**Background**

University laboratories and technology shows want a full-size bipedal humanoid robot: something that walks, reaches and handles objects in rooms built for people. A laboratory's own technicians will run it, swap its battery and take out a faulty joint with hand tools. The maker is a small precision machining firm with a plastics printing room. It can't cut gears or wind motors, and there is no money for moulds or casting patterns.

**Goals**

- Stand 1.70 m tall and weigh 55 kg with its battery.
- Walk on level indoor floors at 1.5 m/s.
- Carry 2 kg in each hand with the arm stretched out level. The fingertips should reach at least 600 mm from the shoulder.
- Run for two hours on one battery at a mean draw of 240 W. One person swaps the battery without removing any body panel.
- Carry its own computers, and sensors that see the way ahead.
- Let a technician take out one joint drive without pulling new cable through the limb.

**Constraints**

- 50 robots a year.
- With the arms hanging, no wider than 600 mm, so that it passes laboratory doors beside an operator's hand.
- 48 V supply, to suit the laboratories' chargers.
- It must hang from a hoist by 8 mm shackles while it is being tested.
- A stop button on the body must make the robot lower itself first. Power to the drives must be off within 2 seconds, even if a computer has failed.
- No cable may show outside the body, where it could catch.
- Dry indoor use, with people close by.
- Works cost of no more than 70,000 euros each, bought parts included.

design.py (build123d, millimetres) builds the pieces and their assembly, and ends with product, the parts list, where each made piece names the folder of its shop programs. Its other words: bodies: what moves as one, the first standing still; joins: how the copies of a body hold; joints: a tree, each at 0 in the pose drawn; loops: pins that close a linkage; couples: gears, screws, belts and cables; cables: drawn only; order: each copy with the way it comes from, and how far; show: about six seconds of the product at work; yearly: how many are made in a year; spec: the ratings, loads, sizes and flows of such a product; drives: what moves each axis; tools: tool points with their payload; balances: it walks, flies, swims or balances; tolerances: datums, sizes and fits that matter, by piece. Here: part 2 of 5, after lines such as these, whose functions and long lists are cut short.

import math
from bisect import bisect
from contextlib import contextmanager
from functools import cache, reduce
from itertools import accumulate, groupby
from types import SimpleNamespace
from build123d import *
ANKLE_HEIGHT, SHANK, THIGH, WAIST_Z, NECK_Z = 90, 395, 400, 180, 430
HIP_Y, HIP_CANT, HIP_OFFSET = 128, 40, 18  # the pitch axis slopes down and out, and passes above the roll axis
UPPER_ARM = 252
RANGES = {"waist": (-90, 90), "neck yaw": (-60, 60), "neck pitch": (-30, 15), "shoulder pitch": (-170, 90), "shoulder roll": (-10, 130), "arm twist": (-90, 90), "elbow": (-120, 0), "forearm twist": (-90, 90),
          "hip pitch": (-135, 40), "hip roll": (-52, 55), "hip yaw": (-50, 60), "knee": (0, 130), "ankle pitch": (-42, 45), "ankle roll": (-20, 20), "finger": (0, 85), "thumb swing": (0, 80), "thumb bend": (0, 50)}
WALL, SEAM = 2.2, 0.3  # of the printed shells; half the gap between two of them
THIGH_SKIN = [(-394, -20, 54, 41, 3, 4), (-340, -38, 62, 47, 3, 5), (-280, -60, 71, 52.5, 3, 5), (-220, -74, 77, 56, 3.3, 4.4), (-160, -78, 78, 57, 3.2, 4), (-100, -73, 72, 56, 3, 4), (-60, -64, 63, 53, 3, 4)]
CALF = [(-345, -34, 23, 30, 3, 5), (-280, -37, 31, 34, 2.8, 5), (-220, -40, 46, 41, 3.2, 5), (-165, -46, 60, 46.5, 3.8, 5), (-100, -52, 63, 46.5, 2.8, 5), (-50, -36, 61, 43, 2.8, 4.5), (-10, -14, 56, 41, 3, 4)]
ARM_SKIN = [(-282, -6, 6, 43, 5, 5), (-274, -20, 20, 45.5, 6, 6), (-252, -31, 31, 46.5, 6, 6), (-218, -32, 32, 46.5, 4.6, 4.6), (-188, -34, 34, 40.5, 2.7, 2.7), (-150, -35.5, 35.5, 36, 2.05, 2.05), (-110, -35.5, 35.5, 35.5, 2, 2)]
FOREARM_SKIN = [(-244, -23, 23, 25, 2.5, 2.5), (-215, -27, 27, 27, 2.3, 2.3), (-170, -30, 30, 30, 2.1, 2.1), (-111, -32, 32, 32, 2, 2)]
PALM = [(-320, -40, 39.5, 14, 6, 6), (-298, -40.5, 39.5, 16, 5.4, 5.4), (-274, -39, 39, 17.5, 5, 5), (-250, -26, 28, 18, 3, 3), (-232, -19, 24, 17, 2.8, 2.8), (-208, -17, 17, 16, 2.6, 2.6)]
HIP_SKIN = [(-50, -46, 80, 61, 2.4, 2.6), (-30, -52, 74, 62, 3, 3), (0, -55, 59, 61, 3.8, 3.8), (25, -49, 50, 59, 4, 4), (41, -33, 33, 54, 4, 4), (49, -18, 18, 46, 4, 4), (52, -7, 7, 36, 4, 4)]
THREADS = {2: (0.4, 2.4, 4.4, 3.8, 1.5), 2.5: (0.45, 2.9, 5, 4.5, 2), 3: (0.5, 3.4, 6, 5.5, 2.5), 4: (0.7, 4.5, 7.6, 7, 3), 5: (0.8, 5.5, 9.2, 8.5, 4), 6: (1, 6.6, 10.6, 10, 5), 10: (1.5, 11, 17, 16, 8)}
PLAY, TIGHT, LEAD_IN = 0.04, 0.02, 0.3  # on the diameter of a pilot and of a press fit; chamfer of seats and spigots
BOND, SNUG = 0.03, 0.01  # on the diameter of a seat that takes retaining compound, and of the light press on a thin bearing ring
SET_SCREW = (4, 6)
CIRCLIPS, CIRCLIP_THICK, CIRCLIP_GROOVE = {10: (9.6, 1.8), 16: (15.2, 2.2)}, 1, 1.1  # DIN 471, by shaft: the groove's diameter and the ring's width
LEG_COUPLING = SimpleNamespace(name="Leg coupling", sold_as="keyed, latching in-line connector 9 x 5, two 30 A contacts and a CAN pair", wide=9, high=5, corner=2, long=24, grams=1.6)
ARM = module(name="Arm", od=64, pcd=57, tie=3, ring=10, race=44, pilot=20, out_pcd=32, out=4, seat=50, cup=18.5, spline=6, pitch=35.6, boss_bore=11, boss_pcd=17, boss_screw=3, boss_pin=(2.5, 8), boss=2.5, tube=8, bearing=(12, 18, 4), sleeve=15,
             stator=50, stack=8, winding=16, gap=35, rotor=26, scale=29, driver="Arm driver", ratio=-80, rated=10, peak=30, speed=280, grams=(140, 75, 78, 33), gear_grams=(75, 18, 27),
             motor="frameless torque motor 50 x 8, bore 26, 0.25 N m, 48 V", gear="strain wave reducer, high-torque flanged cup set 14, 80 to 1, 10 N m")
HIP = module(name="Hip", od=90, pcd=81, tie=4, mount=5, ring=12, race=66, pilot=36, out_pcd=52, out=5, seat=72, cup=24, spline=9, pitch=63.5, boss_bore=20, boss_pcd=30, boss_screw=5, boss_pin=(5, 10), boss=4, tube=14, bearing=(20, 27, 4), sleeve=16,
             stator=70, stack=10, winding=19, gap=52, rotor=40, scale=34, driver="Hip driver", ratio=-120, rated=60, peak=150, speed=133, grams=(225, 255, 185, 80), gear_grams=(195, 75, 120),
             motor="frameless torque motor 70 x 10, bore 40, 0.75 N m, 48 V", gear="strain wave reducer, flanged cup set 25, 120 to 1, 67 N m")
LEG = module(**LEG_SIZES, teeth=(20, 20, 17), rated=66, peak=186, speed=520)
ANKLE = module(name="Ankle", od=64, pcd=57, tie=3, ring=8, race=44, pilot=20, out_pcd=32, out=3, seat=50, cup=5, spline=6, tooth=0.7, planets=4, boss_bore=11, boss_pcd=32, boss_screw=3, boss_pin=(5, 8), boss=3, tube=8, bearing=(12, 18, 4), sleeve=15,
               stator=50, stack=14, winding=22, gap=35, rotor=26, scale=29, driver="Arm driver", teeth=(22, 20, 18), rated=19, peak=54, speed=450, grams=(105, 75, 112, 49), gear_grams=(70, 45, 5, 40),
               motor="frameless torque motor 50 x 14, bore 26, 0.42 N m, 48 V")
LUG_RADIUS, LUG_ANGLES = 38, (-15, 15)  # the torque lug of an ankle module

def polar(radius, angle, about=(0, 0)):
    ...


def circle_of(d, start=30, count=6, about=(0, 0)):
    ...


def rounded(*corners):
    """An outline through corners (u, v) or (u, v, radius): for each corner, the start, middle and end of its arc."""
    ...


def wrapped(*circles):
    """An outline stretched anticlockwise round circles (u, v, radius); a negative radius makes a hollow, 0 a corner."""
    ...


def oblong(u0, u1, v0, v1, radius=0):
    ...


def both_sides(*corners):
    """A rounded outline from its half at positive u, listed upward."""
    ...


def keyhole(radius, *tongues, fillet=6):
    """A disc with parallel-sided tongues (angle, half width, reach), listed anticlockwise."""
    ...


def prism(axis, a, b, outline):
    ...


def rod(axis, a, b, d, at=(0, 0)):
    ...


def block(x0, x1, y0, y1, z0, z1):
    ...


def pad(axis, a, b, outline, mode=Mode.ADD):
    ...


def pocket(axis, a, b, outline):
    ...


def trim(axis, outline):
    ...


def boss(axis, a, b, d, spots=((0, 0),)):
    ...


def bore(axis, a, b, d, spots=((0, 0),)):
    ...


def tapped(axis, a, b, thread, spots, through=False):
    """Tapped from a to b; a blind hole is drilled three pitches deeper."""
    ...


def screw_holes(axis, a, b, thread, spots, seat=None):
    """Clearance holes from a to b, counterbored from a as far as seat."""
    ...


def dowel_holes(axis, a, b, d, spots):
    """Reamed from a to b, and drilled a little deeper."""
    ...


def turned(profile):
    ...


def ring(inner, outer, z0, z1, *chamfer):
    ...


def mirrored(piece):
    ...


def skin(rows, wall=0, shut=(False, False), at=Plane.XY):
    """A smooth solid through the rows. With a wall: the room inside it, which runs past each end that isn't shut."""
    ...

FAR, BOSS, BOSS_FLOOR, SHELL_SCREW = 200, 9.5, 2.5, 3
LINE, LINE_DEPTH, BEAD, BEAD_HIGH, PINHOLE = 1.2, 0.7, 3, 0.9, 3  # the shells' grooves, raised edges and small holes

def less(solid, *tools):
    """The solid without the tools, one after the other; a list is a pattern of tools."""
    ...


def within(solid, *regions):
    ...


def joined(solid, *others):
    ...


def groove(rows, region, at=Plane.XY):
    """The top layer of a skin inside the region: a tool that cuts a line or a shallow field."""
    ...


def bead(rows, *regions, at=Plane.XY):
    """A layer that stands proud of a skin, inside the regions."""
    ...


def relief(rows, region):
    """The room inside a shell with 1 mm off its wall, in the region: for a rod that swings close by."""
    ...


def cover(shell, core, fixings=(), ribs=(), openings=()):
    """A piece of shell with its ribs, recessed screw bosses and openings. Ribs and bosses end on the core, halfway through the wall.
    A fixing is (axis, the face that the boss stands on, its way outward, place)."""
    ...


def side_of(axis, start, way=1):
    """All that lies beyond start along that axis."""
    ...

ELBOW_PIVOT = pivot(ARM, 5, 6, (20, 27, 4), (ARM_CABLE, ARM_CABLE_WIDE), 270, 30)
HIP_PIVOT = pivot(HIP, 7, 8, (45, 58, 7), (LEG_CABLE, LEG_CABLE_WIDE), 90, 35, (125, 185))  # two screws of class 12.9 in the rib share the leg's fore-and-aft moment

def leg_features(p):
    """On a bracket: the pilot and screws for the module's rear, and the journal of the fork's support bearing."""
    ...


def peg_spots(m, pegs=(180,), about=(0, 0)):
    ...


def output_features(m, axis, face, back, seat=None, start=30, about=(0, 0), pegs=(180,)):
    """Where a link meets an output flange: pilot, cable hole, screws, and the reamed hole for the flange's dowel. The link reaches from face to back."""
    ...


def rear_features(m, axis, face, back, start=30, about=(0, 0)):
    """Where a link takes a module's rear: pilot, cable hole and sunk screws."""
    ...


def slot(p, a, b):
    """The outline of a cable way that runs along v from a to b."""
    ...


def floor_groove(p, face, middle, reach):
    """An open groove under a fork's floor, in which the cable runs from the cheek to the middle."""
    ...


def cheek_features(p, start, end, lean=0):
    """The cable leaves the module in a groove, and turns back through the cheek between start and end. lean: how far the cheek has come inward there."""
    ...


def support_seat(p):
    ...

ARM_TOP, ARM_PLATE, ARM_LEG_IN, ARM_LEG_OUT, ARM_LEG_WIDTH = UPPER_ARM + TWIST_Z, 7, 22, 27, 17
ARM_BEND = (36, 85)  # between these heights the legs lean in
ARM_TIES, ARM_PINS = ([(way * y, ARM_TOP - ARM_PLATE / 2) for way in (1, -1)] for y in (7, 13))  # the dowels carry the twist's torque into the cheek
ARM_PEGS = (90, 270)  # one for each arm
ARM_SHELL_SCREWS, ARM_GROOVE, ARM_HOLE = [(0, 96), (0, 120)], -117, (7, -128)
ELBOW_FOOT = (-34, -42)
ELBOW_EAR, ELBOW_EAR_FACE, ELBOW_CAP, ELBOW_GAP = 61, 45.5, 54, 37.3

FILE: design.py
ELBOW_CAP_HOLE, ELBOW_CAP_HOLES = 2, [(0, k * 9) for k in (-1, 0, 1)]
FOREARM_Z = ELBOW_FOOT[1] - ARM.length


def arm_leg(inner, way):
    """One leg of the upper arm's fork, on the side way."""
    outer, low, high = inner + ELBOW_PIVOT.cheek, *ARM_BEND
    corners = [(inner, -25), (outer, -25), (outer, low + 1, 10), (ARM_LEG_OUT, high + 1, 10), (ARM_LEG_OUT, ARM_TOP), (ARM_LEG_IN, ARM_TOP), (ARM_LEG_IN, high, 10), (inner, low, 10)]
    pad("y", -25, 25, rounded(*((way * c[0], *c[1:]) for c in corners)))
    trim("x", keyhole(21.5, (90, ARM_LEG_WIDTH, ARM_TOP + 1), fillet=10))
    tapped("x", way * ARM_LEG_OUT, way * ARM_LEG_IN, 3, ARM_SHELL_SCREWS, through=True)


def make_upper_arm_fork():
    with BuildPart() as fork:
        arm_leg(ELBOW_PIVOT.half, 1)
        pad("z", ARM_TOP - ARM_PLATE, ARM_TOP, keyhole(21, (0, ARM_LEG_WIDTH, ARM_LEG_OUT), (180, ARM_LEG_WIDTH, ARM_LEG_IN), fillet=8.5))
        cheek_features(ELBOW_PIVOT, 28, 48, lean=4.5)
        output_features(ARM, "z", ARM_TOP, ARM_TOP - ARM_PLATE, start=0, pegs=ARM_PEGS)
        tapped("x", -ARM_LEG_IN, 7 - ARM_LEG_IN, 3, ARM_TIES)
        dowel_holes("x", -ARM_LEG_IN, 5.5 - ARM_LEG_IN, 3, ARM_PINS)
    return fork.part


def make_upper_arm_cheek():
    with BuildPart() as cheek:
        arm_leg(-ELBOW_PIVOT.tail, -1)
        support_seat(ELBOW_PIVOT)
        screw_holes("x", -ARM_LEG_OUT, -ARM_LEG_IN, 3, ARM_TIES)
        bore("x", -ARM_LEG_OUT, -ARM_LEG_IN, 3, ARM_PINS)
    return cheek.part


def make_elbow_bracket():
    p, (top, bottom) = ELBOW_PIVOT, ELBOW_FOOT
    with BuildPart() as bracket:
        pad("x", -p.half, p.leg - p.half, keyhole(ARM.od / 2 + 1, (270, 20, -bottom)))
        pad("z", bottom, top, keyhole(ARM.od / 2 + 1, (180, 20, p.half)))
        leg_features(p)
        rear_features(ARM, "z", bottom, top)
        pocket("x", -45, 3 - p.half, slot(p, 0, top))
        pocket("x", -45, p.leg - p.half, slot(p, top + 4, sum(ELBOW_FOOT) / 2))
        floor_groove(p, bottom, sum(ELBOW_FOOT) / 2, -p.half)
    return bracket.part


ARM_FIXINGS = [("y", ARM_LEG_OUT, 1, (x, z - UPPER_ARM)) for x, z in ARM_SHELL_SCREWS]


@cache
def make_arm_shell():
    """Outside on the left arm, inside on the right. The scoop in front takes the forearm when the elbow is shut."""
    at = lambda *corners: rounded(*((c[0], c[1] - UPPER_ARM, *c[2:]) for c in corners))
    elbow = (0, -UPPER_ARM)
    outer = joined(within(skin(ARM_SKIN), block(-60, 60, SEAM, ELBOW_EAR_FACE, -300, -100)), rod("y", 30, ELBOW_EAR_FACE, ELBOW_EAR, elbow))
    shell = less(outer, within(skin(ARM_SKIN, WALL, (True, False)), side_of("y", ELBOW_EAR_FACE - 2, -1)), rod("y", 0, ELBOW_EAR_FACE - 2, 47, elbow))
    scoop = prism("y", -1, ELBOW_GAP, at((-50, -50), (60, -50), (60, 78), (8, 48), (-5, 37), (-27, 26), (-50, 6)))
    band = groove(ARM_SKIN, block(-60, 60, -1, 60, ARM_GROOVE, ARM_GROOVE + LINE))
    return cover(shell, skin(ARM_SKIN, WALL / 2, (True, False)), ARM_FIXINGS, openings=[scoop, guard_region(), band, rod("x", 0, FAR, PINHOLE, ARM_HOLE)])


def guard_region():
    return prism("x", 12, FAR, both_sides((30, 46 - UPPER_ARM), (0, 98 - UPPER_ARM, 5)))


def make_elbow_guard():
    """The slotted wedge in the crook of the elbow."""
    above = prism("y", -FAR, FAR, rounded((0, 44 - UPPER_ARM), (60, 78.5 - UPPER_ARM), (60, -100), (0, -100)))
    slots = [block(0, FAR, -half, half, z - UPPER_ARM, z + 2 - UPPER_ARM) for z, half in ((70, 10), (75, 7.5), (80, 5))]
    return cover(less(within(skin(ARM_SKIN), guard_region(), above), skin(ARM_SKIN, WALL, (True, False)), *slots), None)


def make_mirrored_arm_shell():
    return mirrored(make_arm_shell())


def elbow_cap_profile():
    """A sunk field inside a rim."""
    return [(0, 0), (ELBOW_CAP / 2, 0), (ELBOW_CAP / 2, 2.6, 1), (ELBOW_CAP / 2 - 3, 2.6), (ELBOW_CAP / 2 - 4, 1.6), (0, 1.6)]


def make_elbow_cap():
    with BuildPart() as cap:
        turned(elbow_cap_profile())
        bore("z", 0, 3, ELBOW_CAP_HOLE, ELBOW_CAP_HOLES)
    return cap.part


# ======== Forearm, in the elbow's frame with X forward
SPAR, SPAR_BORE, SPAR_FLANGE, SPAR_FLANGE_THICK, SPAR_END = 20, 12, 50, 8, -228
WRIST_Z, WRIST_DISC, WRIST_FACE = -221, 20, 24.5
FOREARM_SHELL_Z = FOREARM_Z - SPAR_FLANGE_THICK / 2 - 2
FOREARM_HOLES = [(way * y, z) for way in (1, -1) for y, z in ((10, -123), (14, -142), (12, -180))]


def forearm_spar_profile():
    top, under = FOREARM_Z, FOREARM_Z - SPAR_FLANGE_THICK - 2
    return [(SPAR_BORE / 2, top + 2, LEAD_IN), (ARM.pilot / 2 - PLAY / 2, top + 2, LEAD_IN), (ARM.pilot / 2 - PLAY / 2, top), (SPAR_FLANGE / 2, top, LEAD_IN), (SPAR_FLANGE / 2, under, LEAD_IN), (SPAR / 2 + 1, under), (SPAR / 2, under - 1),
            (SPAR / 2, SPAR_END, 1), (SPAR_BORE / 2, SPAR_END, LEAD_IN)]


def make_forearm_spar():
    with BuildPart() as spar:
        turned(forearm_spar_profile())
        screw_holes("z", FOREARM_Z, FOREARM_Z - SPAR_FLANGE_THICK - 2, ARM.out, circle_of(ARM.out_pcd))
        bore("z", FOREARM_Z, FOREARM_Z - SPAR_FLANGE_THICK - 2, ARM.out, peg_spots(ARM))
        for way in (1, -1):
            tapped("x", way * 11, way * 4, 4, [(0, WRIST_Z)], through=True)
            tapped("x", way * 26, way * 19.5, 3, [(0, FOREARM_SHELL_Z)])
    return spar.part


FOREARM_FIXINGS = [("x", way * SPAR_FLANGE / 2, way, (0, FOREARM_SHELL_Z)) for way in (1, -1)]


def make_forearm_shell():
    """A sleeve that ends in two ears beside the wrist."""
    ears = prism("y", -FAR, FAR, rounded((-60, -100), (-60, -200), (-21, -214, 8), (-15, -242, 13), (15, -242, 13), (21, -214, 8), (60, -200), (60, -100)))
    shell = less(within(skin(FOREARM_SKIN), ears), skin(FOREARM_SKIN, WALL))
    seats = [rod("y", way * WRIST_FACE, way * 40, WRIST_DISC + 0.5, (0, WRIST_Z)) for way in (1, -1)]
    pads = [rod("y", way * 18.5, way * 40, WRIST_DISC + 4, (0, WRIST_Z)) for way in (1, -1)]
    seam = groove(FOREARM_SKIN, block(-FAR, 0, -LINE / 2, LINE / 2, -220, FOREARM_SHELL_Z - BOSS))
    return cover(shell, skin(FOREARM_SKIN, WALL / 2), FOREARM_FIXINGS, pads, [*seats, seam, [rod("x", 0, FAR, PINHOLE, at) for at in FOREARM_HOLES]])


def wrist_disc_profile():
    return [(0, 0), (WRIST_DISC / 2, 0), (WRIST_DISC / 2, 2.2, 0.8), (0, 2.2)]


def make_wrist_disc():
    with BuildPart() as disc:
        turned(wrist_disc_profile())
    return disc.part


# ======== Hand. Each finger is a unit of its own: origin at the knuckle, tip toward -Z, curling toward -Y. Its works
KNUCKLES = {"index finger": (27.9, -3, -331), "middle finger": (9.3, -3, -334), "ring finger": (-9.3, -3, -331), "little finger": (-27.9, -3, -327)}
FINGER_HALF, FINGER_SLIT, PHALANX, FINGERTIP = 8, 4.2, 40, 43
PIN, PIN_SEAT, PIN_HOLE = 2, 2.1, 2.25  # a pin is bonded in its seat, and turns in the hole
PUSH_ARM, PUSH_ANGLE, PUSH_LINE = 8.1, 42.5, 6  # the crank on the first bone, its lean with the finger straight, and the actuator's offset from the knuckle toward the back of the hand
COUPLER_ROOT, COUPLER_TIP = (-4.2, 4.2), (4.2, 4.2)  # from the knuckle, and from the middle joint
COUPLER_LENGTH = math.dist(COUPLER_ROOT, (COUPLER_TIP[0], COUPLER_TIP[1] - PHALANX))
COUPLER_X = (2.2, 3.7)
BASE_HALF, BASE_Y, BASE_Z = 7.5, (-7, 13.8), (12, 56)
ACTUATOR, ACTUATOR_Z, PUSH_ROD = 10, (14, 54), 4
ACTUATOR_PIN = (PUSH_LINE, 51.5)  # the actuator swings on it, so its rod takes no side load
BASE_SCREW_Z = 30
THUMB_AXIS, THUMB_KNUCKLE, THUMB_ARM = (17, -5), (48, -5, -312), (-260, -268)
THUMB_MOTOR, THUMB_MOTOR_Z, THUMB_SHAFT, THUMB_SHAFT_END = 10, (-255, -231), 4, -266
THUMB_BUSH = (8, 10, 4)  # two of them carry the thumb; the motor's shaft only turns it
THUMB_BUSH_Z = (THUMB_ARM[0] + 0.5, THUMB_ARM[1] - 0.5 - THUMB_BUSH[2])
THUMB_COVER_SCREWS, THUMB_COVER_SEAT = [(7.5, -247), (7.5, -271.7), (26.5, -271.7)], THUMB_AXIS[1] + 2.5  # they go in from under the back of the hand
THUMB_COVER_GAP = 0.4  # round the cover in its recess; the bushes and the motor locate it
HAND_BACK, HAND_BOARD = 12.5, (-4, 6, -251)
HAND_SCREWS = [(-21, -262), (20, -262)]


def push_pin(angle):
    """Where the actuator's pin stands when the finger is curled by angle."""
    return polar(PUSH_ARM, PUSH_ANGLE - angle)


def finger_tongue(beside):
    pad("x", -FINGER_SLIT + 0.3, beside - 0.3, wrapped((0, 0, 3.3), (3.3, BASE_Z[0] + 1, 0), (-7, BASE_Z[0] + 1, 0), (*COUPLER_ROOT, 2.8)))
    bore("x", -9, 9, PIN_HOLE)
    for low, high, d, swing in ((BASE_Z[0], ACTUATOR_Z[0], PUSH_ROD + 0.3, 1.8), (ACTUATOR_Z[0] - 0.5, 34, ACTUATOR, 1.6), (34, BASE_Z[1] + 5, ACTUATOR, 0.8)):
        pocket("z", low, high, wrapped((0, PUSH_LINE - 0.2, d / 2 + 0.15), (0, PUSH_LINE + swing, d / 2 + 0.15)))
    bore("x", -10, 10, PIN_SEAT, [ACTUATOR_PIN])


def make_finger_base():
    with BuildPart() as base:
        pad("z", *BASE_Z, oblong(-BASE_HALF, BASE_HALF, *BASE_Y, 3))
        finger_tongue(COUPLER_X[0])
        bore("x", -9, 9, PIN_SEAT, [COUPLER_ROOT])
        bore("y", BASE_Y[0], -0.5, 2, [(0, BASE_SCREW_Z)])
    return base.part


def knuckle_clevis(length):
    """The two walls round the knuckle, with the hole that the push rod's pin turns in."""
    pocket("x", -FINGER_SLIT, FINGER_SLIT, oblong(-20, 20, -10, 20))
    pocket("x", -FINGER_SLIT, FINGER_SLIT, oblong(-20, 5.2, -length, 0))
    bore("x", -9, 9, PIN_SEAT)
    bore("x", -9, 9, PIN_HOLE, [push_pin(0)])


def make_finger_root():
    with BuildPart() as root:
        pad("x", -FINGER_HALF, FINGER_HALF, wrapped((0, 0, 7.3), (0, -PHALANX, 7.3), (*push_pin(0), 3.3)))
        trim("z", oblong(-FINGER_HALF, FINGER_HALF, -7.5, 10, 3))
        knuckle_clevis(60)
        pocket("x", -FINGER_SLIT, FINGER_SLIT, oblong(-20, 20, -60, 11 - PHALANX))
        bore("x", -9, 9, PIN_SEAT, [(0, -PHALANX)])
    return root.part


def tip_rows(length, start, curl):
    """A rounded fingertip that curls toward the palm."""
    return [(-length, -curl - 1.5, -curl + 1.5, 2, 2, 2), (2 - length, -curl - 4, -curl + 4.5, 5, 2.2, 2.2), (7 - length, -curl * 0.8 - 5.5, -curl * 0.8 + 6, 6.8, 2.6, 2.6),
            (-length * 0.55, -curl * 0.2 - 6.5, -curl * 0.2 + 7, 7.6, 3, 3), (-start, -6.8, 7.3, FINGER_HALF, 3.5, 3.5)]


ACROSS = Plane((0, 0, 0), (0, 1, 0), (0, 0, 1))  # a skin whose front is +Y


def make_finger_tip():
    """Middle and end phalanx in one, with a groove between them."""
    with BuildPart() as tip:
        add(skin(tip_rows(FINGERTIP, 8.3, 10), at=ACROSS))
        pad("x", -FINGER_SLIT + 0.3, COUPLER_X[0] - 0.3, wrapped((*COUPLER_TIP, 2.8), (0, 0, 3.3), (-4, -9, 0), (5, -9, 0)))
        pocket("x", -9, 9, oblong(4.3, 12, -24.5, -23.5))
        pocket("x", -9, 9, oblong(-15, -6.3, -24.5, -23.5))
        bore("x", -9, 9, PIN_HOLE)
        bore("x", -9, 9, PIN_SEAT, [COUPLER_TIP])
    return tip.part


def make_finger_pad():
    with BuildPart() as rubber:
        pad("z", 0, 1.5, oblong(-6, 6, -10, 10, 2))
    return rubber.part


def make_finger_link():
    with BuildPart() as link:
        pad("z", 0, COUPLER_X[1] - COUPLER_X[0], rounded((-2.5, -2.5, 2.4), (2.5, -2.5), (4, -1.7), (COUPLER_LENGTH - 4, -1.7), (COUPLER_LENGTH - 2.5, -2.5), (COUPLER_LENGTH + 2.5, -2.5, 2.4),
                                                          (COUPLER_LENGTH + 2.5, 2.5, 2.4), (COUPLER_LENGTH - 2.5, 2.5), (COUPLER_LENGTH - 4, 1.7), (4, 1.7), (2.5, 2.5), (-2.5, 2.5, 2.4)))
        bore("z", 0, 2, PIN + 0.1, [(0, 0), (COUPLER_LENGTH, 0)])
    return link.part


def make_thumb_base():
    """The thumb's first bone: it holds the bend actuator, and its arm has a journal on each side and sits on the swing motor's flat."""
    reach, drop = THUMB_AXIS[0] - THUMB_KNUCKLE[0], THUMB_KNUCKLE[2]
    high, low = (z - drop for z in THUMB_ARM)
    with BuildPart() as base:
        pad("z", *BASE_Z, oblong(-9, 9, -7, 14, 6))
        trim("x", rounded((-8, 0), (15, 0), (15, 52, 6), (11, BASE_Z[1]), (-8, BASE_Z[1])))
        pad("z", low, high, wrapped((0, reach, 5.5), (0, -3, 6)))
        boss("z", THUMB_BUSH_Z[1] - drop, THUMB_BUSH_Z[0] + THUMB_BUSH[2] - drop, THUMB_BUSH[0] - 0.1, [(0, reach)])
        finger_tongue(FINGER_SLIT)
        add(rod("z", THUMB_SHAFT_END - 0.5 - drop, BASE_Z[1] + 5, THUMB_SHAFT - PLAY, (0, reach)) & side_of("x", THUMB_SHAFT / 2 - 0.5 - PLAY / 2, -1), mode=Mode.SUBTRACT)
    return base.part


def make_thumb_tip():
    with BuildPart() as tip:
        pad("x", -FINGER_HALF, FINGER_HALF, wrapped((0, 0, 7.3), (-6.8, -11, 0), (7.3, -11, 0), (*push_pin(0), 3.3)))
        trim("z", oblong(-FINGER_HALF, FINGER_HALF, -7.5, 10, 3))
        add(skin(tip_rows(38, 10.5, 3), at=ACROSS).scale(0.98))
        knuckle_clevis(9)
    return tip.part


def make_finger_actuator():
    with BuildPart() as case:
        boss("z", *ACTUATOR_Z, ACTUATOR, [(0, PUSH_LINE)])
        bore("z", ACTUATOR_Z[0], ACTUATOR_Z[0] + 16, PUSH_ROD + 0.1, [(0, PUSH_LINE)])
        bore("x", -ACTUATOR, ACTUATOR, PIN + 0.05, [ACTUATOR_PIN])
    return case.part


def make_push_rod():
    """Origin at its pin."""
    with BuildPart() as push:
        boss("z", -2.2, 24, PUSH_ROD)
        bore("x", -3, 3, PIN)
    return push.part


def make_thumb_motor():
    return ring(THUMB_SHAFT + 0.1, THUMB_MOTOR, *THUMB_MOTOR_Z)


def make_thumb_motor_shaft():
    with BuildPart() as shaft:
        boss("z", THUMB_SHAFT_END, THUMB_MOTOR_Z[1], THUMB_SHAFT)
        pocket("z", THUMB_SHAFT_END, THUMB_MOTOR_Z[0], oblong(-3, 3, -3, 0.5 - THUMB_SHAFT / 2))
    return shaft.part


def make_pin(d, length):
    with BuildPart() as pin:
        turned([(0, 0), (d / 2, 0, d / 12), (d / 2, length, d / 12), (0, length)])
    return pin.part


def thumb_cover_region(gap):
    return prism("y", -40, THUMB_AXIS[1], oblong(3.7 - gap, 30.3 + gap, -274.8 - gap, -229.5 + gap))


def thumb_room():
    """In palm and cover: the swing of the thumb's arm and of its leads, and the seats of its bushes and motor."""
    swing = prism("z", THUMB_ARM[1] - 0.3, THUMB_ARM[0] + 0.3, rounded((10, -40), (70, -40), (70, 3), (10, 3, 7)))
    return [swing, block(THUMB_AXIS[0] + 6.5, 70, -40, 3, THUMB_ARM[0], -253.5), rod("z", THUMB_BUSH_Z[1] - 0.2, THUMB_MOTOR_Z[0], THUMB_BUSH[1], THUMB_AXIS),
            rod("z", THUMB_MOTOR_Z[0] - 0.2, THUMB_MOTOR_Z[1], THUMB_MOTOR + 0.2, THUMB_AXIS)]


@cache
def make_left_thumb_cover():
    """The other half of the seats of the thumb's bushes and motor."""
    holes = [rod("y", 0, THUMB_AXIS[1] - 6.5, 2, at) for at in THUMB_COVER_SCREWS]
    with BuildPart() as lid:
        add(less(within(skin(PALM), thumb_cover_region(0)), *thumb_room(), *holes), clean=False)
    return lid.part


def make_right_thumb_cover():
    return mirrored(make_left_thumb_cover())


@cache
def make_left_palm():
    sockets = [prism("z", -340, z + BASE_Z[1], oblong(x - BASE_HALF - 0.15, x + BASE_HALF + 0.15, y + BASE_Y[0] - 0.15, y + BASE_Y[1] + 0.15, 3.1)) for x, y, z in KNUCKLES.values()]
    screws = [rod("y", -30, y + BASE_Y[0] + 1, 2.9, (x, z + BASE_SCREW_Z)).fuse(rod("y", -31, y + BASE_Y[0] - 2, 5, (x, z + BASE_SCREW_Z))) for x, y, z in KNUCKLES.values()]
    relief = prism("y", -30, 30, rounded((-60, -340), (-19, -340), (-19, -314), (-60, -314)))
    wrist = [rod("z", -200, SPAR_END, SPAR + 0.2), rod("z", SPAR_END + 1, -266, 8), rod("x", -30, 30, 4.5, (0, WRIST_Z)), *(rod("x", way * 13, way * 30, 7.6, (0, WRIST_Z)) for way in (1, -1))]
    thumb = [thumb_cover_region(THUMB_COVER_GAP), *thumb_room(), [rod("y", -10, 30, 2.9, at).fuse(rod("y", THUMB_COVER_SEAT, 31, 4.8, at)) for at in THUMB_COVER_SCREWS]]
    wires = [block(-16, 8, HAND_BOARD[1], 30, -266, -238), block(-31, 31, 4.3, 30, -280, -265.5), block(-3.5, 3.5, 0, 7, -257, -244), block(0, 16, -4, 1, -240, -235), block(0, 26, -0.5, 3, -257, -253.5)]
    back = block(-60, 60, HAND_BACK, 40, -340, -236)
    with BuildPart() as palm:
        add(less(skin(PALM), back, sockets, screws, relief, *wrist, *thumb, *wires, *(rod("y", 4.5, 30, 2, at) for at in HAND_SCREWS)), clean=False)
    return palm.part


def make_right_palm():
    return mirrored(make_left_palm())

@cache
def make_left_hand_back():
    """The back of the hand, with a groove between the tendons of each two fingers."""
    rows = [(z, back, front, half + 2, a, b) for z, back, front, half, a, b in PALM]
    grooves = [prism("y", 15.6, 30, wrapped((x * 0.25, -246, 0.6), (x, -322, 1.6))) for x in (-19, 0, 19)]
    holes = [rod("y", 0, 30, 2.9, at).fuse(rod("y", HAND_BACK + 1.5, 31, 5, at)) for at in HAND_SCREWS]
    with BuildPart() as back:
        add(less(within(skin(rows), prism("y", HAND_BACK, 40, rounded((-60, -236.3), (-60, -314), (-19, -314), (-19, -319), (60, -319), (60, -236.3)))), *grooves, *holes), clean=False)
    return back.part


def make_right_hand_back():
    return mirrored(make_left_hand_back())


def make_unit(*sizes, holes=(), corner=3):
    """A bought box (x0, x1, y0, y1, z0, z1); holes: (axis, from, to, diameter, places)."""
    with BuildPart() as unit:
        pad("z", *sizes[4:], oblong(*sizes[:4], corner))
        for hole in holes:
            bore(*hole)
    return unit.part


def make_tapping_screw(d, length):
    """Thread-forming screw for plastics, with a pan head."""
    with BuildPart() as screw:
        turned([(0, -length), (d / 2, -length, d / 5), (d / 2, 0), (0.9 * d, 0), (0.9 * d, 0.7 * d, d / 4), (0, 0.7 * d)])
        pocket("z", 0.3 * d, 0.7 * d, rounded(*circle_of(0.9 * d)))
    return screw.part


# ======== Hip. The bracket and the cowls are drawn in the canted frame: X the roll axis, -Y toward the pitch drive. Inside the cowls
HIP_GAP, HIP_FOOT, HIP_FOOT_Z, HIP_RAIL = 61, (-52.5, -46), (-28, 61), (-28, 47)
HIP_RIB = [(HIP_FOOT[0], -15.5), (-30, -28.5, 2), (-27, -10), (10, 20), (10, 39, 3), (-22, 48.5, 10), (HIP_FOOT[0], 48.5)]  # behind the roll drive's plate, between the cowl and the cheek's swing
HIP_CABLE_BORE, HIP_CABLE_MOUTH, HIP_MOUTH_WIDTH, HIP_MOUTH_DEPTH = 10, (-35, 31.5), 11, 4.5  # the cable's hole opens toward the journal for its bend
COWL_SCREWS = [(-43, 54), (-34, 54)]
COWL_FRONT, COWL_BAND, HIP_CABLE_HOLE = 43.5, -26, (-38, 34)
YOKE_TOP, YOKE_BOTTOM, YOKE_WIDTH, YOKE_RADIUS = -47, -58, 20, 32.5
YOKE_CABLE = (YOKE_TOP + YOKE_BOTTOM) / 2
YOKE_TIES, YOKE_PINS = ([(way * y, YOKE_CABLE) for way in (1, -1)] for y in (6.5, 15))
CANT = Rot(-HIP_CANT, 0, 0)


@cache
def make_left_hip_bracket():
    p, (back, face), (low, high) = HIP_PIVOT, HIP_FOOT, HIP_FOOT_Z
    rear = p.tail - p.bearing[2]
    with BuildPart() as bracket:
        pad("x", rear, -p.half, rounded(*HIP_RIB))
        bore("x", rear, -p.half, 2 * YOKE_RADIUS + 2.5)
        pad("x", -p.half, p.leg - p.half, wrapped((0, 0, HIP.od / 2 + 1), (-17, 55, -10), (HIP_RAIL[0], high, 0), (back, high, 0), (back, low, 0), (-45, low - 6, -6)))
        pad("x", -p.half, COWL_FRONT, rounded((back, low), (face, low), (face, HIP_RAIL[1], 8.5), (HIP_RAIL[0], HIP_RAIL[1]), (HIP_RAIL[0], high), (back, high)))
        boss("y", -HIP_GAP, back, LEG.out_pcd + 15, [(0, HIP_OFFSET)])
        leg_features(p)
        output_features(LEG, "y", -HIP_GAP, HIP_RAIL[0], seat=back, about=(0, HIP_OFFSET), pegs=[0])
        bore("x", rear, p.leg - p.half, HIP_CABLE_BORE, [HIP_CABLE_HOLE])
        pocket("x", rear, rear + HIP_MOUTH_DEPTH, wrapped(*((*at, HIP_MOUTH_WIDTH / 2) for at in (HIP_CABLE_HOLE, HIP_CABLE_MOUTH))))
        tapped("x", -p.half, 8 - p.half, 3, COWL_SCREWS)
        tapped("x", COWL_FRONT, COWL_FRONT - 8, 3, COWL_SCREWS)
    return bracket.part


def make_right_hip_bracket():
    return mirrored(make_left_hip_bracket())


def make_hip_yoke():
    p = HIP_PIVOT
    with BuildPart() as yoke:
        pad("x", p.half, p.half + p.cheek, keyhole(YOKE_RADIUS, (270, YOKE_WIDTH, -YOKE_BOTTOM), fillet=8))
        pad("z", YOKE_BOTTOM, YOKE_TOP, keyhole(YOKE_RADIUS, (0, YOKE_WIDTH, p.half + p.cheek), (180, YOKE_WIDTH, -p.tail), fillet=8))
        cheek_features(p, YOKE_TOP + 8, YOKE_CABLE)
        output_features(HIP, "z", YOKE_BOTTOM, YOKE_TOP, seat=YOKE_TOP - 5.2)
        floor_groove(p, YOKE_BOTTOM, YOKE_CABLE, p.half + p.cheek)
        tapped("x", p.tail, p.tail + 10, 4, YOKE_TIES)
        dowel_holes("x", p.tail, p.tail + 6.5, 4, YOKE_PINS)
    return yoke.part


def make_hip_cheek():
    p = HIP_PIVOT
    with BuildPart() as cheek:
        pad("x", p.tail - p.cheek, p.tail, keyhole(YOKE_RADIUS, (270, YOKE_WIDTH, -YOKE_BOTTOM), fillet=8))
        support_seat(p)
        screw_holes("x", p.tail - p.cheek, p.tail, 4, YOKE_TIES, seat=p.tail - p.cheek + 4.2)
        bore("x", p.tail - p.cheek, p.tail, 4, YOKE_PINS)
    return cheek.part


OUTWARD = Plane((0, 0, 0), (0, 0, 1), (0, 1, 0))  # a skin that runs along Y, with its front up
COWL_FIXINGS = {1: [("x", COWL_FRONT, 1, at) for at in COWL_SCREWS], -1: [("x", -HIP_PIVOT.half, -1, at) for at in COWL_SCREWS]}


@cache
def hip_cowl(way):
    """Half of the cowl: open below for the yoke's swing, with a window outside that shows the roll drive."""
    fan = lambda a, b, r: rounded(polar(r, a + HIP_CANT - 90), *(polar(FAR, a + (b - a) * k / 4 + HIP_CANT - 90) for k in range(5)), polar(r, b + HIP_CANT - 90))
    swing = prism("x", -54.3, 54.3, fan(-82, 85, 20))
    window = prism("y", 0, FAR, oblong(-30, 30, -FAR, 40, 10))
    floor = prism("x", -35, 35, fan(-96, 0, 20))
    shell = within(less(skin(HIP_SKIN, at=OUTWARD), skin(HIP_SKIN, WALL, (False, True), OUTWARD)), side_of("x", way * SEAM, way))
    band = groove(HIP_SKIN, block(-FAR, FAR, COWL_BAND, COWL_BAND + 2 * LINE, -FAR, FAR), OUTWARD)
    return cover(less(shell, band, swing, window, floor), skin(HIP_SKIN, WALL / 2, (False, True), OUTWARD), COWL_FIXINGS[way])


def make_left_front_hip_cowl():
    return hip_cowl(1)


def make_left_rear_hip_cowl():
    return hip_cowl(-1)


def make_right_front_hip_cowl():
    return mirrored(hip_cowl(1))


def make_right_rear_hip_cowl():
    return mirrored(hip_cowl(-1))


# ======== Thigh, from the hip's centre. Frame, drive and link
SEAT_TOP = YOKE_BOTTOM - HIP.length
SEAT_BOTTOM = SEAT_TOP - 10
THIGH_Y, LUG_Y, LUG = (15, 31), (-23, 20), 33
SEAT_HORN, SEAT_HORN_THICK = (38, 59), 15  # two horns on the frame reach under the seat, one each side of the knee drive
SEAT_SCREWS, SEAT_DOWELS = [(x, y) for y in (23, -15) for x in (-51, 51)], [(x, 10) for x in (-51, 51)]
KNEE_DRIVE_Z, KNEE_DRIVE_Y, KNEE_DRIVE_SEAT = -212, 25, 28.5  # its screws are sunk, under the link
KNEE_BEARING, KNEE_CABLE_WAY = (40, 47, 16), 290  # the cable enters the knee's shaft from the front, and leaves it at this angle
KNEE_WINDOW = (LUG_Y[0] + KNEE_BEARING[2], LUG_Y[1] - KNEE_BEARING[2])  # between the bearings
KNEE_WASHER, KNEE_MIDDLE = (40.1, 62, 0.95), sum(LUG_Y) / 2
CRANK, CRANK_ANGLE, CRANK_THICK, CRANK_LOBE = 36, 245, 11, 13.5  # the same throw on drive and shank
LINK, LINK_THICK, LINK_BELLY, LINK_PIN, LINK_BUSH = THIGH + KNEE_DRIVE_Z, 8, 9, 16, 18  # thickness at the eyes, and between them against buckling
LINK_HALF, LINK_EYE, LINK_CLIP = 10.5, 13.5, LINK_THICK + 0.4
LINK_PIN_GROOVES = (-3.4, -7.6, 14.4), (LINK_CLIP, LINK_CLIP + CIRCLIP_GROOVE, CIRCLIPS[LINK_PIN][0])  # for the set screw and the circlip: from, to, diameter
OUTER_CHEEK, INNER_CHEEK, KNEE_RADIUS = (21, 32), (-32, -24), 42
ANKLE_FUSE, ANKLE_FUSE_AT = (9, 16, 24), (55, 0, -292)  # where the leg's trunk ends and the thinner lead to the ankle drives begins
THIGH_COUPLING = (67.5, 0, SEAT_BOTTOM - 10.5)  # parts the trunk below the yaw drive
KNEE_HOOK = [(51.4, 12 - THIGH), (51.4, -5.4 - THIGH), (35, -5.4 - THIGH), (35, -7.5 - THIGH), (53.4, -7.5 - THIGH), (53.4, 12 - THIGH)]  # the strip's foot, in front of the ankles' lead and under it
THIGH_SHARED, THIGH_REAR, THIGH_LOW = [(52, -171), (36, -283)], (-52, -171), (34, -338)
THIGH_STRIP, STRIP_RIB, STRIP_SPINE, STRIP_BAND, THIGH_HOLES = 17, 3, 8, 6.5, (-155, -255)


def make_thigh_seat():
    """Its four screws stand clear of the yaw drive, in two rows; the dowels carry the yaw torque."""
    r = 7
    x, low, high = SEAT_HORN[1] - r, LUG_Y[0] + r, THIGH_Y[1] - r
    with BuildPart() as seat:
        pad("z", SEAT_BOTTOM, SEAT_TOP, wrapped((0, 0, 46.5), (-x, high, r), (-x, low, r), (0, 0, 46.5), (x, low, r), (x, high, r)))
        rear_features(HIP, "z", SEAT_TOP, SEAT_BOTTOM)
        screw_holes("z", SEAT_TOP, SEAT_BOTTOM, 6, SEAT_SCREWS, seat=SEAT_TOP - 6.2)
        bore("z", SEAT_TOP, SEAT_BOTTOM, 5, SEAT_DOWELS)
        pocket("z", SEAT_BOTTOM, SEAT_BOTTOM + 4.5, oblong(-70, 70, -HIP_PIVOT.wide / 2, HIP_PIVOT.wide / 2))  # the cable leaves over the knee drive and the front horn
    return seat.part


@cache
def make_left_thigh_frame():
    drive, knee, under = (0, KNEE_DRIVE_Z), (0, -THIGH), SEAT_BOTTOM - SEAT_HORN_THICK
    with BuildPart() as frame:
        pad("y", LUG_Y[0], THIGH_Y[1], wrapped((SEAT_HORN[1], SEAT_BOTTOM, 0), (-SEAT_HORN[1], SEAT_BOTTOM, 0), (*drive, 63), (-43, -316, -35), (-16, 50 - THIGH, -12), (*knee, LUG), (22, -350, 22), (*drive, 63)))
        pocket("y", LUG_Y[0], THIGH_Y[0], both_sides((80, -302), (80, under), (SEAT_HORN[0], under, 3), (SEAT_HORN[0], SEAT_TOP)))
        pocket("x", -80, 80, oblong(LUG_Y[1], 40, -450, 48 - THIGH))
        bore("y", THIGH_Y[0], KNEE_DRIVE_Y - 1, LEG.od + 0.1, [drive])
        bore("y", 0, THIGH_Y[1], 2 * (CRANK + CRANK_LOBE + 0.8), [drive])
        screw_holes("y", THIGH_Y[1], KNEE_DRIVE_Y - 1, LEG.tie, circle_of(LEG.pcd, about=drive), KNEE_DRIVE_SEAT)
        pocket("y", LUG_Y[0], THIGH_Y[0], rounded((1, -358, 7), (26, -362, 7), (26, -312, 7), (-1, -312, 7)))
        bore("y", *LUG_Y, KNEE_BEARING[1], [knee])
        bore("x", 0, LUG + 5, 9, [(KNEE_MIDDLE, -THIGH)])
        tapped("z", SEAT_BOTTOM, SEAT_BOTTOM - 13, 6, SEAT_SCREWS[:2])
        tapped("z", SEAT_BOTTOM, under, 6, SEAT_SCREWS[2:], through=True)
        bore("z", SEAT_BOTTOM, under, 5, SEAT_DOWELS)
        tapped("y", *THIGH_Y, 3, [*THIGH_SHARED, THIGH_REAR], through=True)
        tapped("y", THIGH_Y[1], THIGH_Y[1] - 8, 3, [THIGH_LOW])
    return frame.part


def make_right_thigh_frame():
    return mirrored(make_left_thigh_frame())


def make_knee_crank():
    """On the output face, with its pin toward +X."""
    with BuildPart() as crank:
        pad("z", 0, CRANK_THICK, wrapped((0, 0, LEG.out_pcd / 2 + 7.5), (CRANK, 0, CRANK_LOBE)))
        output_features(LEG, "z", 0, CRANK_THICK, seat=CRANK_THICK - 6.2)
        bore("z", CRANK_THICK, 0, LINK_PIN, [(CRANK, 0)])
        tapped("x", CRANK + CRANK_LOBE, CRANK, SET_SCREW[0], [(0, CRANK_THICK / 2)], through=True)
    return crank.part


LINK_Y = (KNEE_DRIVE_Y + CRANK_THICK + 0.3, OUTER_CHEEK[1] + 0.3)  # its inner face at the crank and at the knee


def make_knee_link():
    """From the crank pin down; it steps in where the thigh narrows."""
    top, low = LINK_Y
    with BuildPart() as link:
        x = LINK_HALF + 12
        pad("y", low, top + LINK_BELLY, wrapped((0, 0, LINK_EYE), (-x, -22, -12), (-x, 22 - LINK, -12), (0, -LINK, LINK_EYE), (x, 22 - LINK, -12), (x, -22, -12)))
        trim("x", rounded((top, 20), (top, -75, 30), (low, -102, 30), (low, -LINK - 20), (low + LINK_THICK, -LINK - 20), (low + LINK_THICK, 16 - LINK, 10), (low + LINK_BELLY, 34 - LINK, 10), (low + LINK_BELLY, -103, 30),
                          (top + LINK_BELLY, -76, 30), (top + LINK_BELLY, -34, 10), (top + LINK_THICK, -16, 10), (top + LINK_THICK, 20)))
        bore("y", 0, 60, LINK_BUSH, [(0, 0), (0, -LINK)])
    return link.part


def grooved(profile, *grooves):
    """A turned pin with grooves (from, to, diameter)."""
    turned(profile)
    for *ends, d in grooves:
        add(ring(d, 2 * d, *sorted(ends)), mode=Mode.SUBTRACT)


def link_pin_profile():
    """From the face of the crank or cheek, which it passes right through at its full diameter."""
    r, top, end = (LINK_PIN - BOND) / 2, LINK_CLIP + CIRCLIP_GROOVE + 0.8, 0.3 - CRANK_THICK
    return [(0, end), (r, end, LEAD_IN), (r, top, LEAD_IN), (0, top)]


def make_link_pin():
    with BuildPart() as pin:
        grooved(link_pin_profile(), *LINK_PIN_GROOVES)
    return pin.part


def make_needle_cup():
    inside, outside, wide = KNEE_BEARING
    lip, race = inside / 2 + 0.8, outside / 2 - 1
    with BuildPart() as cup:
        turned([(lip, 0), (outside / 2, 0, 0.8), (outside / 2, wide, 0.8), (lip, wide), (lip, wide - 1), (race, wide - 1), (race, 1), (lip, 1)])
    return cup.part


def make_needles():
    """The needles in their cage, drawn as a ring."""
    inside, outside, wide = KNEE_BEARING
    return ring(inside, outside - 2 - PLAY, 1.1, wide - 1.1, LEAD_IN)


def make_ankle_fuse():
    deep, wide, long = ANKLE_FUSE
    return make_unit(-deep / 2, deep / 2, -wide / 2, wide / 2, 0, long)


def thigh_strip_region(gap):
    w = THIGH_STRIP + gap
    front = prism("x", 20, FAR, both_sides((w, -420), (w, -92 - gap, 14), (42, -70 - gap, 20), (80, -68 - gap), (80, -40)))
    return joined(front, block(-44 - gap, 30, -80, 80, -68 - gap, -40))


def thigh_scoop(grow=0):
    """Behind the knee: room for the calf."""
    return prism("y", -FAR, FAR, rounded((grow - 8, -420), (grow - 8, -347), (0.8 * grow - 36, 0.6 * grow - 293, 60), (-78, 1.3 * grow - 256), (-120, 1.3 * grow - 256), (-120, -420)))


@cache
def thigh_shell():
    return less(skin(THIGH_SKIN), skin(THIGH_SKIN, WALL), thigh_scoop(), rod("y", -FAR, FAR, 2 * KNEE_RADIUS + 5, (0, -THIGH))), skin(THIGH_SKIN, WALL / 2)


THIGH_FIXINGS = {1: [("y", THIGH_Y[1], 1, at) for at in (*THIGH_SHARED, THIGH_REAR, THIGH_LOW)], -1: [*(("y", THIGH_Y[0] - STRIP_RIB, -1, at) for at in THIGH_SHARED), ("y", THIGH_Y[0], -1, THIGH_REAR)]}


@cache
def thigh_half(way):
    """A bead runs along the edge of its scoop."""
    shell, core = thigh_shell()
    edge = less(bead(THIGH_SKIN, thigh_scoop(BEAD + 0.5), block(-FAR, FAR, *sorted((way * 15, way * FAR)), -352, -FAR)), thigh_scoop(0.5))
    holes = [rod("x", 0, FAR, PINHOLE, (way * (THIGH_STRIP + 6), z)) for z in THIGH_HOLES]
    link = relief(THIGH_SKIN, block(-54, -36, 0, FAR, -298, -270)) if way > 0 else None
    return cover(less(joined(within(shell, side_of("y", way * SEAM, way)), edge), thigh_strip_region(SEAM), holes, link), core, THIGH_FIXINGS[way])


def strip(shell, core, region, face, way, spots, rise, *spines):
    """A silver strip with a spine down its back; its tabs lie on the frame, under the bosses of a side shell."""
    tabs = [prism("y", face, face + way * STRIP_RIB, oblong(x - 5, x + 60, z - 5, z + rise, 4)) for x, z in spots]
    return cover(within(shell, region), core, ribs=[*tabs, *spines], openings=[rod("y", face - 5, face + 5, THREADS[3][1], at) for at in spots])


@cache
def make_left_thigh_strip():
    """A rib stiffens the band round its top, which is pushed on past the yaw drive. The spine leaves room for the trunk's coupling, and a hooked foot covers the lead at the knee."""
    gap = HIP.od / 2 + 0.6
    band = less(block(-43, FAR, -FAR, FAR, -67.5, -60.5), skin(THIGH_SKIN, STRIP_BAND), block(-FAR, 0, -gap, gap, -70, -50))
    (shell, core), (x, _, z) = thigh_shell(), THIGH_COUPLING
    spine = less(block(20, FAR, -3, 3, -372, -100), skin(THIGH_SKIN, STRIP_SPINE), block(20, x + 4, -5, 5, z - LEG_COUPLING.long - 3, z + 3))
    return strip(joined(shell, prism("y", -12, 12, rounded(*KNEE_HOOK))), core, thigh_strip_region(-SEAM), THIGH_Y[0], -1, THIGH_SHARED, 5, spine, band)


def make_right_thigh_strip():
    return mirrored(make_left_thigh_strip())


def make_left_outer_thigh_shell():
    return thigh_half(1)


def make_left_inner_thigh_shell():
    return thigh_half(-1)


def make_right_outer_thigh_shell():
    return mirrored(thigh_half(1))


def make_right_inner_thigh_shell():
    return mirrored(thigh_half(-1))


# ======== Knee and shank, from the knee axis
KNEE_BORE, KNEE_FLANGE, KNEE_FLANGE_THICK, KNEE_FLANGE_PCD = 32, 62, 5, 52
KNEE_CAP_Y, KNEE_CAP_SEAT, KNEE_CAP_POSTS, KNEE_CAP_HOLES = (42.5, 45), 9.5, [polar(33, 35), polar(33, -35)], circle_of(70, 90, 2)
SPINE, FORK_FLOOR, SHANK_LOBE = 9, -41, 15.5
SPOT_FACE, SPOT_FACE_AT = 7, 15  # for the link pin's set screw: its diameter, and its floor from the pin's axis
SHANK_WINDOW, SHANK_WINDOWS = 11, [((-8, -55), (6, -56)), ((-25, -136), (-17, -139)), ((14, -212), (10, -250))]
ANKLE_DRIVES = {"upper": (-7, 17, -98, 1), "lower": (17, -22, -166, -1)}  # x, y of the output face, z, and the way it looks; the lower one
ANKLE_CRANK, ANKLE_CRANK_THICK, HEEL_ARM, HEEL_HALF = 25, 5.5, 23, 7.5
BALL, BALL_BORE, BALL_WIDE, BALL_STAND, BALL_SCREW, BALL_TAP = 16, 8, 9, 7.5, (5, 8), 9
ROD_END, ROD_END_THREAD, ROD_THREAD, RODS = 28, 12, 6, {"upper": 9, "lower": 8}
CRANK_BOSS, CRANK_BOSS_TOP, STUD, STUD_HEAD, HEEL_SLEEVE = 10, 8, 12, (14, 1.2), 10
ANKLE_EARS, ANKLE_PIN, ANKLE_BUSH = (22, 30), 10, 12
CALF_SHARED, CALF_LOW, CALF_STRIP = [(39, -77), (13, -270)], (9, -318), 14
CALF_HOLES = [(CALF_STRIP + 9, z) for z in (-35, -125, -215)]


def lug_spots(which):
    x, _, z, way = ANKLE_DRIVES[which]
    return [polar(way * LUG_RADIUS, a, (x, z)) for a in LUG_ANGLES]


@cache
def make_left_shank_frame():
    (xu, _, zu, _), (xl, yl, zl, _) = ANKLE_DRIVES.values()
    r, step_y, pin = ANKLE.od / 2 + 4.5, yl + ANKLE.ring, polar(CRANK, CRANK_ANGLE)
    with BuildPart() as frame:
        pad("y", -40, 40, wrapped((0, 0, KNEE_RADIUS), (*pin, SHANK_LOBE), (-36, -53, -12), (xu, zu, r), (-22, zl - 10, 8), (-64, -265, -60), (-24, -365, -20), (0, -SHANK, 13), (22, -372, 0), (18, -340, 0), (105, -262, -80), (xl, zl, r), (33, -62, 14)))
        trim("x", rounded((OUTER_CHEEK[1], 50), (OUTER_CHEEK[0], 50), (OUTER_CHEEK[0], FORK_FLOOR, 6), (INNER_CHEEK[1], FORK_FLOOR, 6), (INNER_CHEEK[1], 50), (INNER_CHEEK[0], 50), (INNER_CHEEK[0], -47, 6), (-SPINE, -57, 10),
                          (-SPINE, zl + 42), (step_y, zl + 42), (step_y, zl - 42), (-SPINE, zl - 42), (-SPINE, -332, 10), (-ANKLE_EARS[1], -350, 10), (-ANKLE_EARS[1], -420), (-ANKLE_EARS[0], -420), (-ANKLE_EARS[0], -360, 12),
                          (ANKLE_EARS[0], -360, 12), (ANKLE_EARS[0], -420), (ANKLE_EARS[1], -420), (ANKLE_EARS[1], -350, 10), (SPINE, -332, 10), (SPINE, -57, 10), (OUTER_CHEEK[1], -47, 6)))
        bore("y", -40, 40, KNEE_BEARING[0])
        bore("y", -40, 40, ANKLE.od + 0.1, [(xu, zu), (xl, zl)])
        bore("y", -40, 40, ANKLE_PIN, [(0, -SHANK)])
        for ends in SHANK_WINDOWS:
            pocket("y", -40, 40, wrapped(*((*at, SHANK_WINDOW / 2) for at in ends)))
        bore("y", 0, OUTER_CHEEK[1], LINK_PIN, [pin])
        bore("x", -KNEE_RADIUS, pin[0] - SPOT_FACE_AT, SPOT_FACE, lock := [(sum(OUTER_CHEEK) / 2, pin[1])])
        tapped("x", pin[0] - SPOT_FACE_AT, pin[0], SET_SCREW[0], lock, through=True)
        tapped("y", *OUTER_CHEEK, 3, KNEE_CAP_POSTS, through=True)
        pocket("y", OUTER_CHEEK[1], OUTER_CHEEK[1] - 5, wrapped((0, 0, HIP_PIVOT.wide / 2), (*polar(56, KNEE_CABLE_WAY), HIP_PIVOT.wide / 2)))
        tapped("y", *INNER_CHEEK, 3, circle_of(KNEE_FLANGE_PCD, RANGES["knee"][1] / 2, 3), through=True)
        tapped("y", SPINE, step_y, 4, lug_spots("upper") + lug_spots("lower"), through=True)
        tapped("y", SPINE, -SPINE, 3, [*CALF_SHARED, CALF_LOW], through=True)
    return frame.part


def make_right_shank_frame():
    return mirrored(make_left_shank_frame())


def knee_shaft_profile():
    """From the inner cheek's face; the flange is the open ring on the inside of the knee. The needles run on it."""
    r, t, end = KNEE_BEARING[0] / 2 - 0.01, KNEE_FLANGE_THICK, INNER_CHEEK[0] - OUTER_CHEEK[1]
    return [(KNEE_BORE / 2, t - 2, 0.8), (20, t - 2), (20, t, 0.5), (KNEE_FLANGE / 2, t, 0.8), (KNEE_FLANGE / 2, 0), (r, 0), (r, end, 0.8), (KNEE_BORE / 2, end, 0.5)]


def make_knee_shaft():
    with BuildPart() as shaft:
        turned(knee_shaft_profile())
        screw_holes("z", KNEE_FLANGE_THICK, 0, 3, circle_of(KNEE_FLANGE_PCD, 0, 3), seat=1.8)
        pocket("z", *(INNER_CHEEK[0] - y for y in KNEE_WINDOW), oblong(2, 25, -25, 25))  # the cable's window: the knee's swing and the cable's width, with 7 degrees to spare each way
        for way in (1, -1):  # the cable leaves by one of these notches, on either leg
            pocket("z", INNER_CHEEK[0] - OUTER_CHEEK[1], INNER_CHEEK[0] - OUTER_CHEEK[1] + 5, wrapped((0, 0, HIP_PIVOT.wide / 2), (*polar(25, way * (KNEE_CABLE_WAY - RANGES["knee"][1] / 2)), HIP_PIVOT.wide / 2)))
    return shaft.part


def make_knee_cap():
    """Closes the knee outside; it stands on two posts, clear of the link."""
    low, high = (y - OUTER_CHEEK[1] for y in KNEE_CAP_Y)
    with BuildPart() as cap:
        turned([(0, low), (KNEE_RADIUS, low), (KNEE_RADIUS, high, 1.5), (0, high)])
        add(ring(2 * (KNEE_RADIUS - BEAD - LINE), 2 * (KNEE_RADIUS - BEAD), high - LINE_DEPTH, high), mode=Mode.SUBTRACT)
        boss("z", 0, low, 9, KNEE_CAP_POSTS)
        screw_holes("z", high, 0, 3, KNEE_CAP_POSTS, seat=KNEE_CAP_SEAT)
        bore("z", low, high, PINHOLE, KNEE_CAP_HOLES)
    return cap.part


def make_ankle_crank():
    """Its stud is pressed in from behind."""
    at = (ANKLE_CRANK, 0)
    with BuildPart() as crank:
        pad("z", 0, ANKLE_CRANK_THICK, wrapped((0, 0, 20.5), (*at, CRANK_BOSS)))
        boss("z", ANKLE_CRANK_THICK, CRANK_BOSS_TOP, 2 * CRANK_BOSS - 1, [at])
        output_features(ANKLE, "z", 0, ANKLE_CRANK_THICK, seat=ANKLE_CRANK_THICK - 3.2)
        bore("z", 0, CRANK_BOSS_TOP, STUD, [at])
        bore("z", 0, STUD_HEAD[1] + 0.2, STUD_HEAD[0] + 0.5, [at])
    return crank.part


def crank_stud_profile():
    """The ball bears on the shoulder; the journal ends a little short, so that the screw clamps it."""
    r, (head, thick), journal, foot = (STUD + TIGHT) / 2, STUD_HEAD, (BALL_BORE - SNUG) / 2, ANKLE_CRANK_THICK + BALL_STAND - BALL_WIDE / 2
    end = foot + BALL_WIDE - 0.2
    return [(0, 0.2), (head / 2, 0.2), (head / 2, thick + 0.2), (r, thick + 0.2), (r, foot, LEAD_IN), (journal, foot, LEAD_IN), (journal, end, LEAD_IN), (0, end)]


def heel_shaft_profile():
    r, end = (BALL_BORE - SNUG) / 2, HEEL_HALF + BALL_STAND + BALL_WIDE / 2 - 0.2
    return [(0, -end), (r, -end, LEAD_IN), (r, end, LEAD_IN), (0, end)]


def make_heel_sleeve():
    half = HEEL_HALF + BALL_STAND - BALL_WIDE / 2
    return ring(BALL_BORE, HEEL_SLEEVE - BOND, -half, half, 0.1)


def ball_thread(end):
    """From a journal's end inward."""
    return end, end - math.copysign(BALL_TAP, end)


def make_crank_stud():
    with BuildPart() as stud:
        turned(profile := crank_stud_profile())
        tapped("z", *ball_thread(profile[-1][1]), BALL_SCREW[0], [(0, 0)])
    return stud.part


def make_heel_shaft():
    """It passes through both balls and the clevis's sleeve; its two screws clamp them, steel on steel."""
    with BuildPart() as shaft:
        turned(profile := heel_shaft_profile())
        for _, end in (profile[0], profile[-1]):
            tapped("z", *ball_thread(end), BALL_SCREW[0], [(0, 0)])
    return shaft.part


def crank_ball(which, angle):
    """The centre of a crank's ball; at 0 the crank points back."""
    x, y, z, way = ANKLE_DRIVES[which]
    u, v = polar(ANKLE_CRANK, 180 - angle, (x, z))
    return Vector(u, y + way * (ANKLE_CRANK_THICK + BALL_STAND), v)


def heel_ball(which):
    """From the ankle's pitch axis."""
    return Vector(-HEEL_ARM, ANKLE_DRIVES[which][3] * (HEEL_HALF + BALL_STAND), 0)


def rod_length(which):
    return round((crank_ball(which, -3) - heel_ball(which) + Vector(0, 0, SHANK)).length)


def ankle_rod_profile(which):
    """Threaded at both ends, with room for a lock nut and for setting the eyes parallel."""
    r, thread, root = RODS[which] / 2, ROD_THREAD / 2, ROD_THREAD / 2 - 0.7
    end = [(0, ROD_END - 10), (thread, ROD_END - 10, 0.7), (thread, ROD_END + 5), (root, ROD_END + 5), (root, ROD_END + 7), (r, ROD_END + 7)]
    return [*end, *((u, rod_length(which) - z, *more) for u, z, *more in end[::-1])]


def ankle_rod(which):
    with BuildPart() as push:
        turned(ankle_rod_profile(which))
    return push.part


def make_long_ankle_rod():
    return ankle_rod("upper")


def make_short_ankle_rod():
    return ankle_rod("lower")


def make_rod_end():
    """The ball's centre is the origin; the shank points up, and has two flats for a spanner."""
    half = 3.3
    with BuildPart() as end:
        boss("y", -half, half, BALL + 5)
        chamfer(end.edges().filter_by(GeomType.CIRCLE), 1)
        boss("z", 13, ROD_END, 9.5)
        pad("y", -half, half, oblong(-half, half, 0, 14))
        for way in (1, -1):
            pocket("z", ROD_END - 7, ROD_END - 2, oblong(*sorted((way * 4, way * 6)), -6, 6))
        Sphere(BALL / 2 + 0.03, mode=Mode.SUBTRACT)
        bore("z", ROD_END - ROD_END_THREAD, ROD_END, ROD_THREAD)
    return end.part


def make_rod_end_ball():
    with BuildPart() as ball:
        Sphere(BALL / 2)
        add(ring(BALL_BORE, 2 * BALL, -BALL_WIDE / 2, BALL_WIDE / 2, 0.35), mode=Mode.INTERSECT)
    return ball.part


def calf_strip_region(gap):
    """It widens round the ends of the side shells, above the ankle. Its seam is cut from the front, so both edges keep the wall's thickness."""
    w = CALF_STRIP + gap
    return prism("x", 2 - gap, FAR, both_sides((40, -400), (40, -334.5 + gap), (21.5 + gap, -331 + gap, 6), (20.5 + gap, -308, 40), (w, -285, 30), (w, 0)))


@cache
def calf_shell():
    knee = rod("y", -FAR, FAR, 2 * KNEE_RADIUS + 5)
    eye = rod("y", 0, FAR, 2 * LINK_EYE + 2, polar(CRANK, CRANK_ANGLE))
    ankle = prism("x", -FAR, FAR, both_sides((40, -400), (40, -336), (16, -336), (10, -344), (0, -344)))
    tongue = prism("y", -FAR, FAR, rounded((-80, -400), (12, -400), (12, -350), (-8, -350, 18), (-42, -300), (-80, -300)))
    hollow = prism("y", -FAR, FAR, rounded((-10, 0), (-80, 0), (-80, -108), (-5, -42)))
    return less(skin(CALF), skin(CALF, WALL), knee, hollow, ankle, tongue, eye), skin(CALF, WALL / 2)


CALF_FIXINGS = {1: [*(("y", SPINE + STRIP_RIB, 1, at) for at in CALF_SHARED), ("y", SPINE, 1, CALF_LOW)], -1: [("y", -SPINE, -1, at) for at in (*CALF_SHARED, CALF_LOW)]}


@cache
def calf_half(way):
    """The inner one is cut away behind, and shows the upper ankle drive; a cup on its edge covers the leads at the drive's rear."""
    shell, core = calf_shell()
    window = prism("y", -FAR, 1, rounded((-80, -20), (-80, -176), (-14, -170, 12), (-1, -120, 40), (4, -20)))
    holes = [rod("x", 0, FAR, PINHOLE, at) for at in CALF_HOLES]
    openings = (window, relief(CALF, block(-28, -4, -FAR, 0, -340, -235))) if way < 0 else (holes,)
    half = less(within(shell, side_of("y", way * SEAM, way)), calf_strip_region(SEAM), *openings)
    if way < 0:
        x, y, z, _ = ANKLE_DRIVES["upper"]
        rear = y - ANKLE.length
        half = less(joined(half, rod("y", rear - 4.6 - WALL, rear - 1.5, 31, (x, z))), rod("y", rear - 4.6, 0, 26.6, (x, z)))
    return cover(half, core, CALF_FIXINGS[way])


@cache
def make_left_calf_strip():
    """Its spine runs beside the frame, from tab to tab."""
    return strip(*calf_shell(), calf_strip_region(-SEAM), SPINE, 1, CALF_SHARED, 12, less(block(14, FAR, SPINE + 0.5, CALF_STRIP - 1, -300, -70), skin(CALF, STRIP_SPINE)))


def make_right_calf_strip():
    return mirrored(make_left_calf_strip())


def make_left_outer_calf_shell():
    return calf_half(1)


def make_left_inner_calf_shell():
    return calf_half(-1)


def make_right_outer_calf_shell():
    return mirrored(calf_half(1))


def make_right_inner_calf_shell():
    return mirrored(calf_half(-1))


# ======== Ankle and foot, from the pitch axis. Inside the shoe
CROSS_X, CROSS_Y = 10, ANKLE_EARS[0] - 1
SOLE_TOP, PLATE_TOP = 12 - ANKLE_HEIGHT, 18 - ANKLE_HEIGHT
CLEVIS_Z, CLEVIS_X = PLATE_TOP + 4, (-33, 21)  # the clevis stands on the plate's raised spine; the outer faces of its lugs
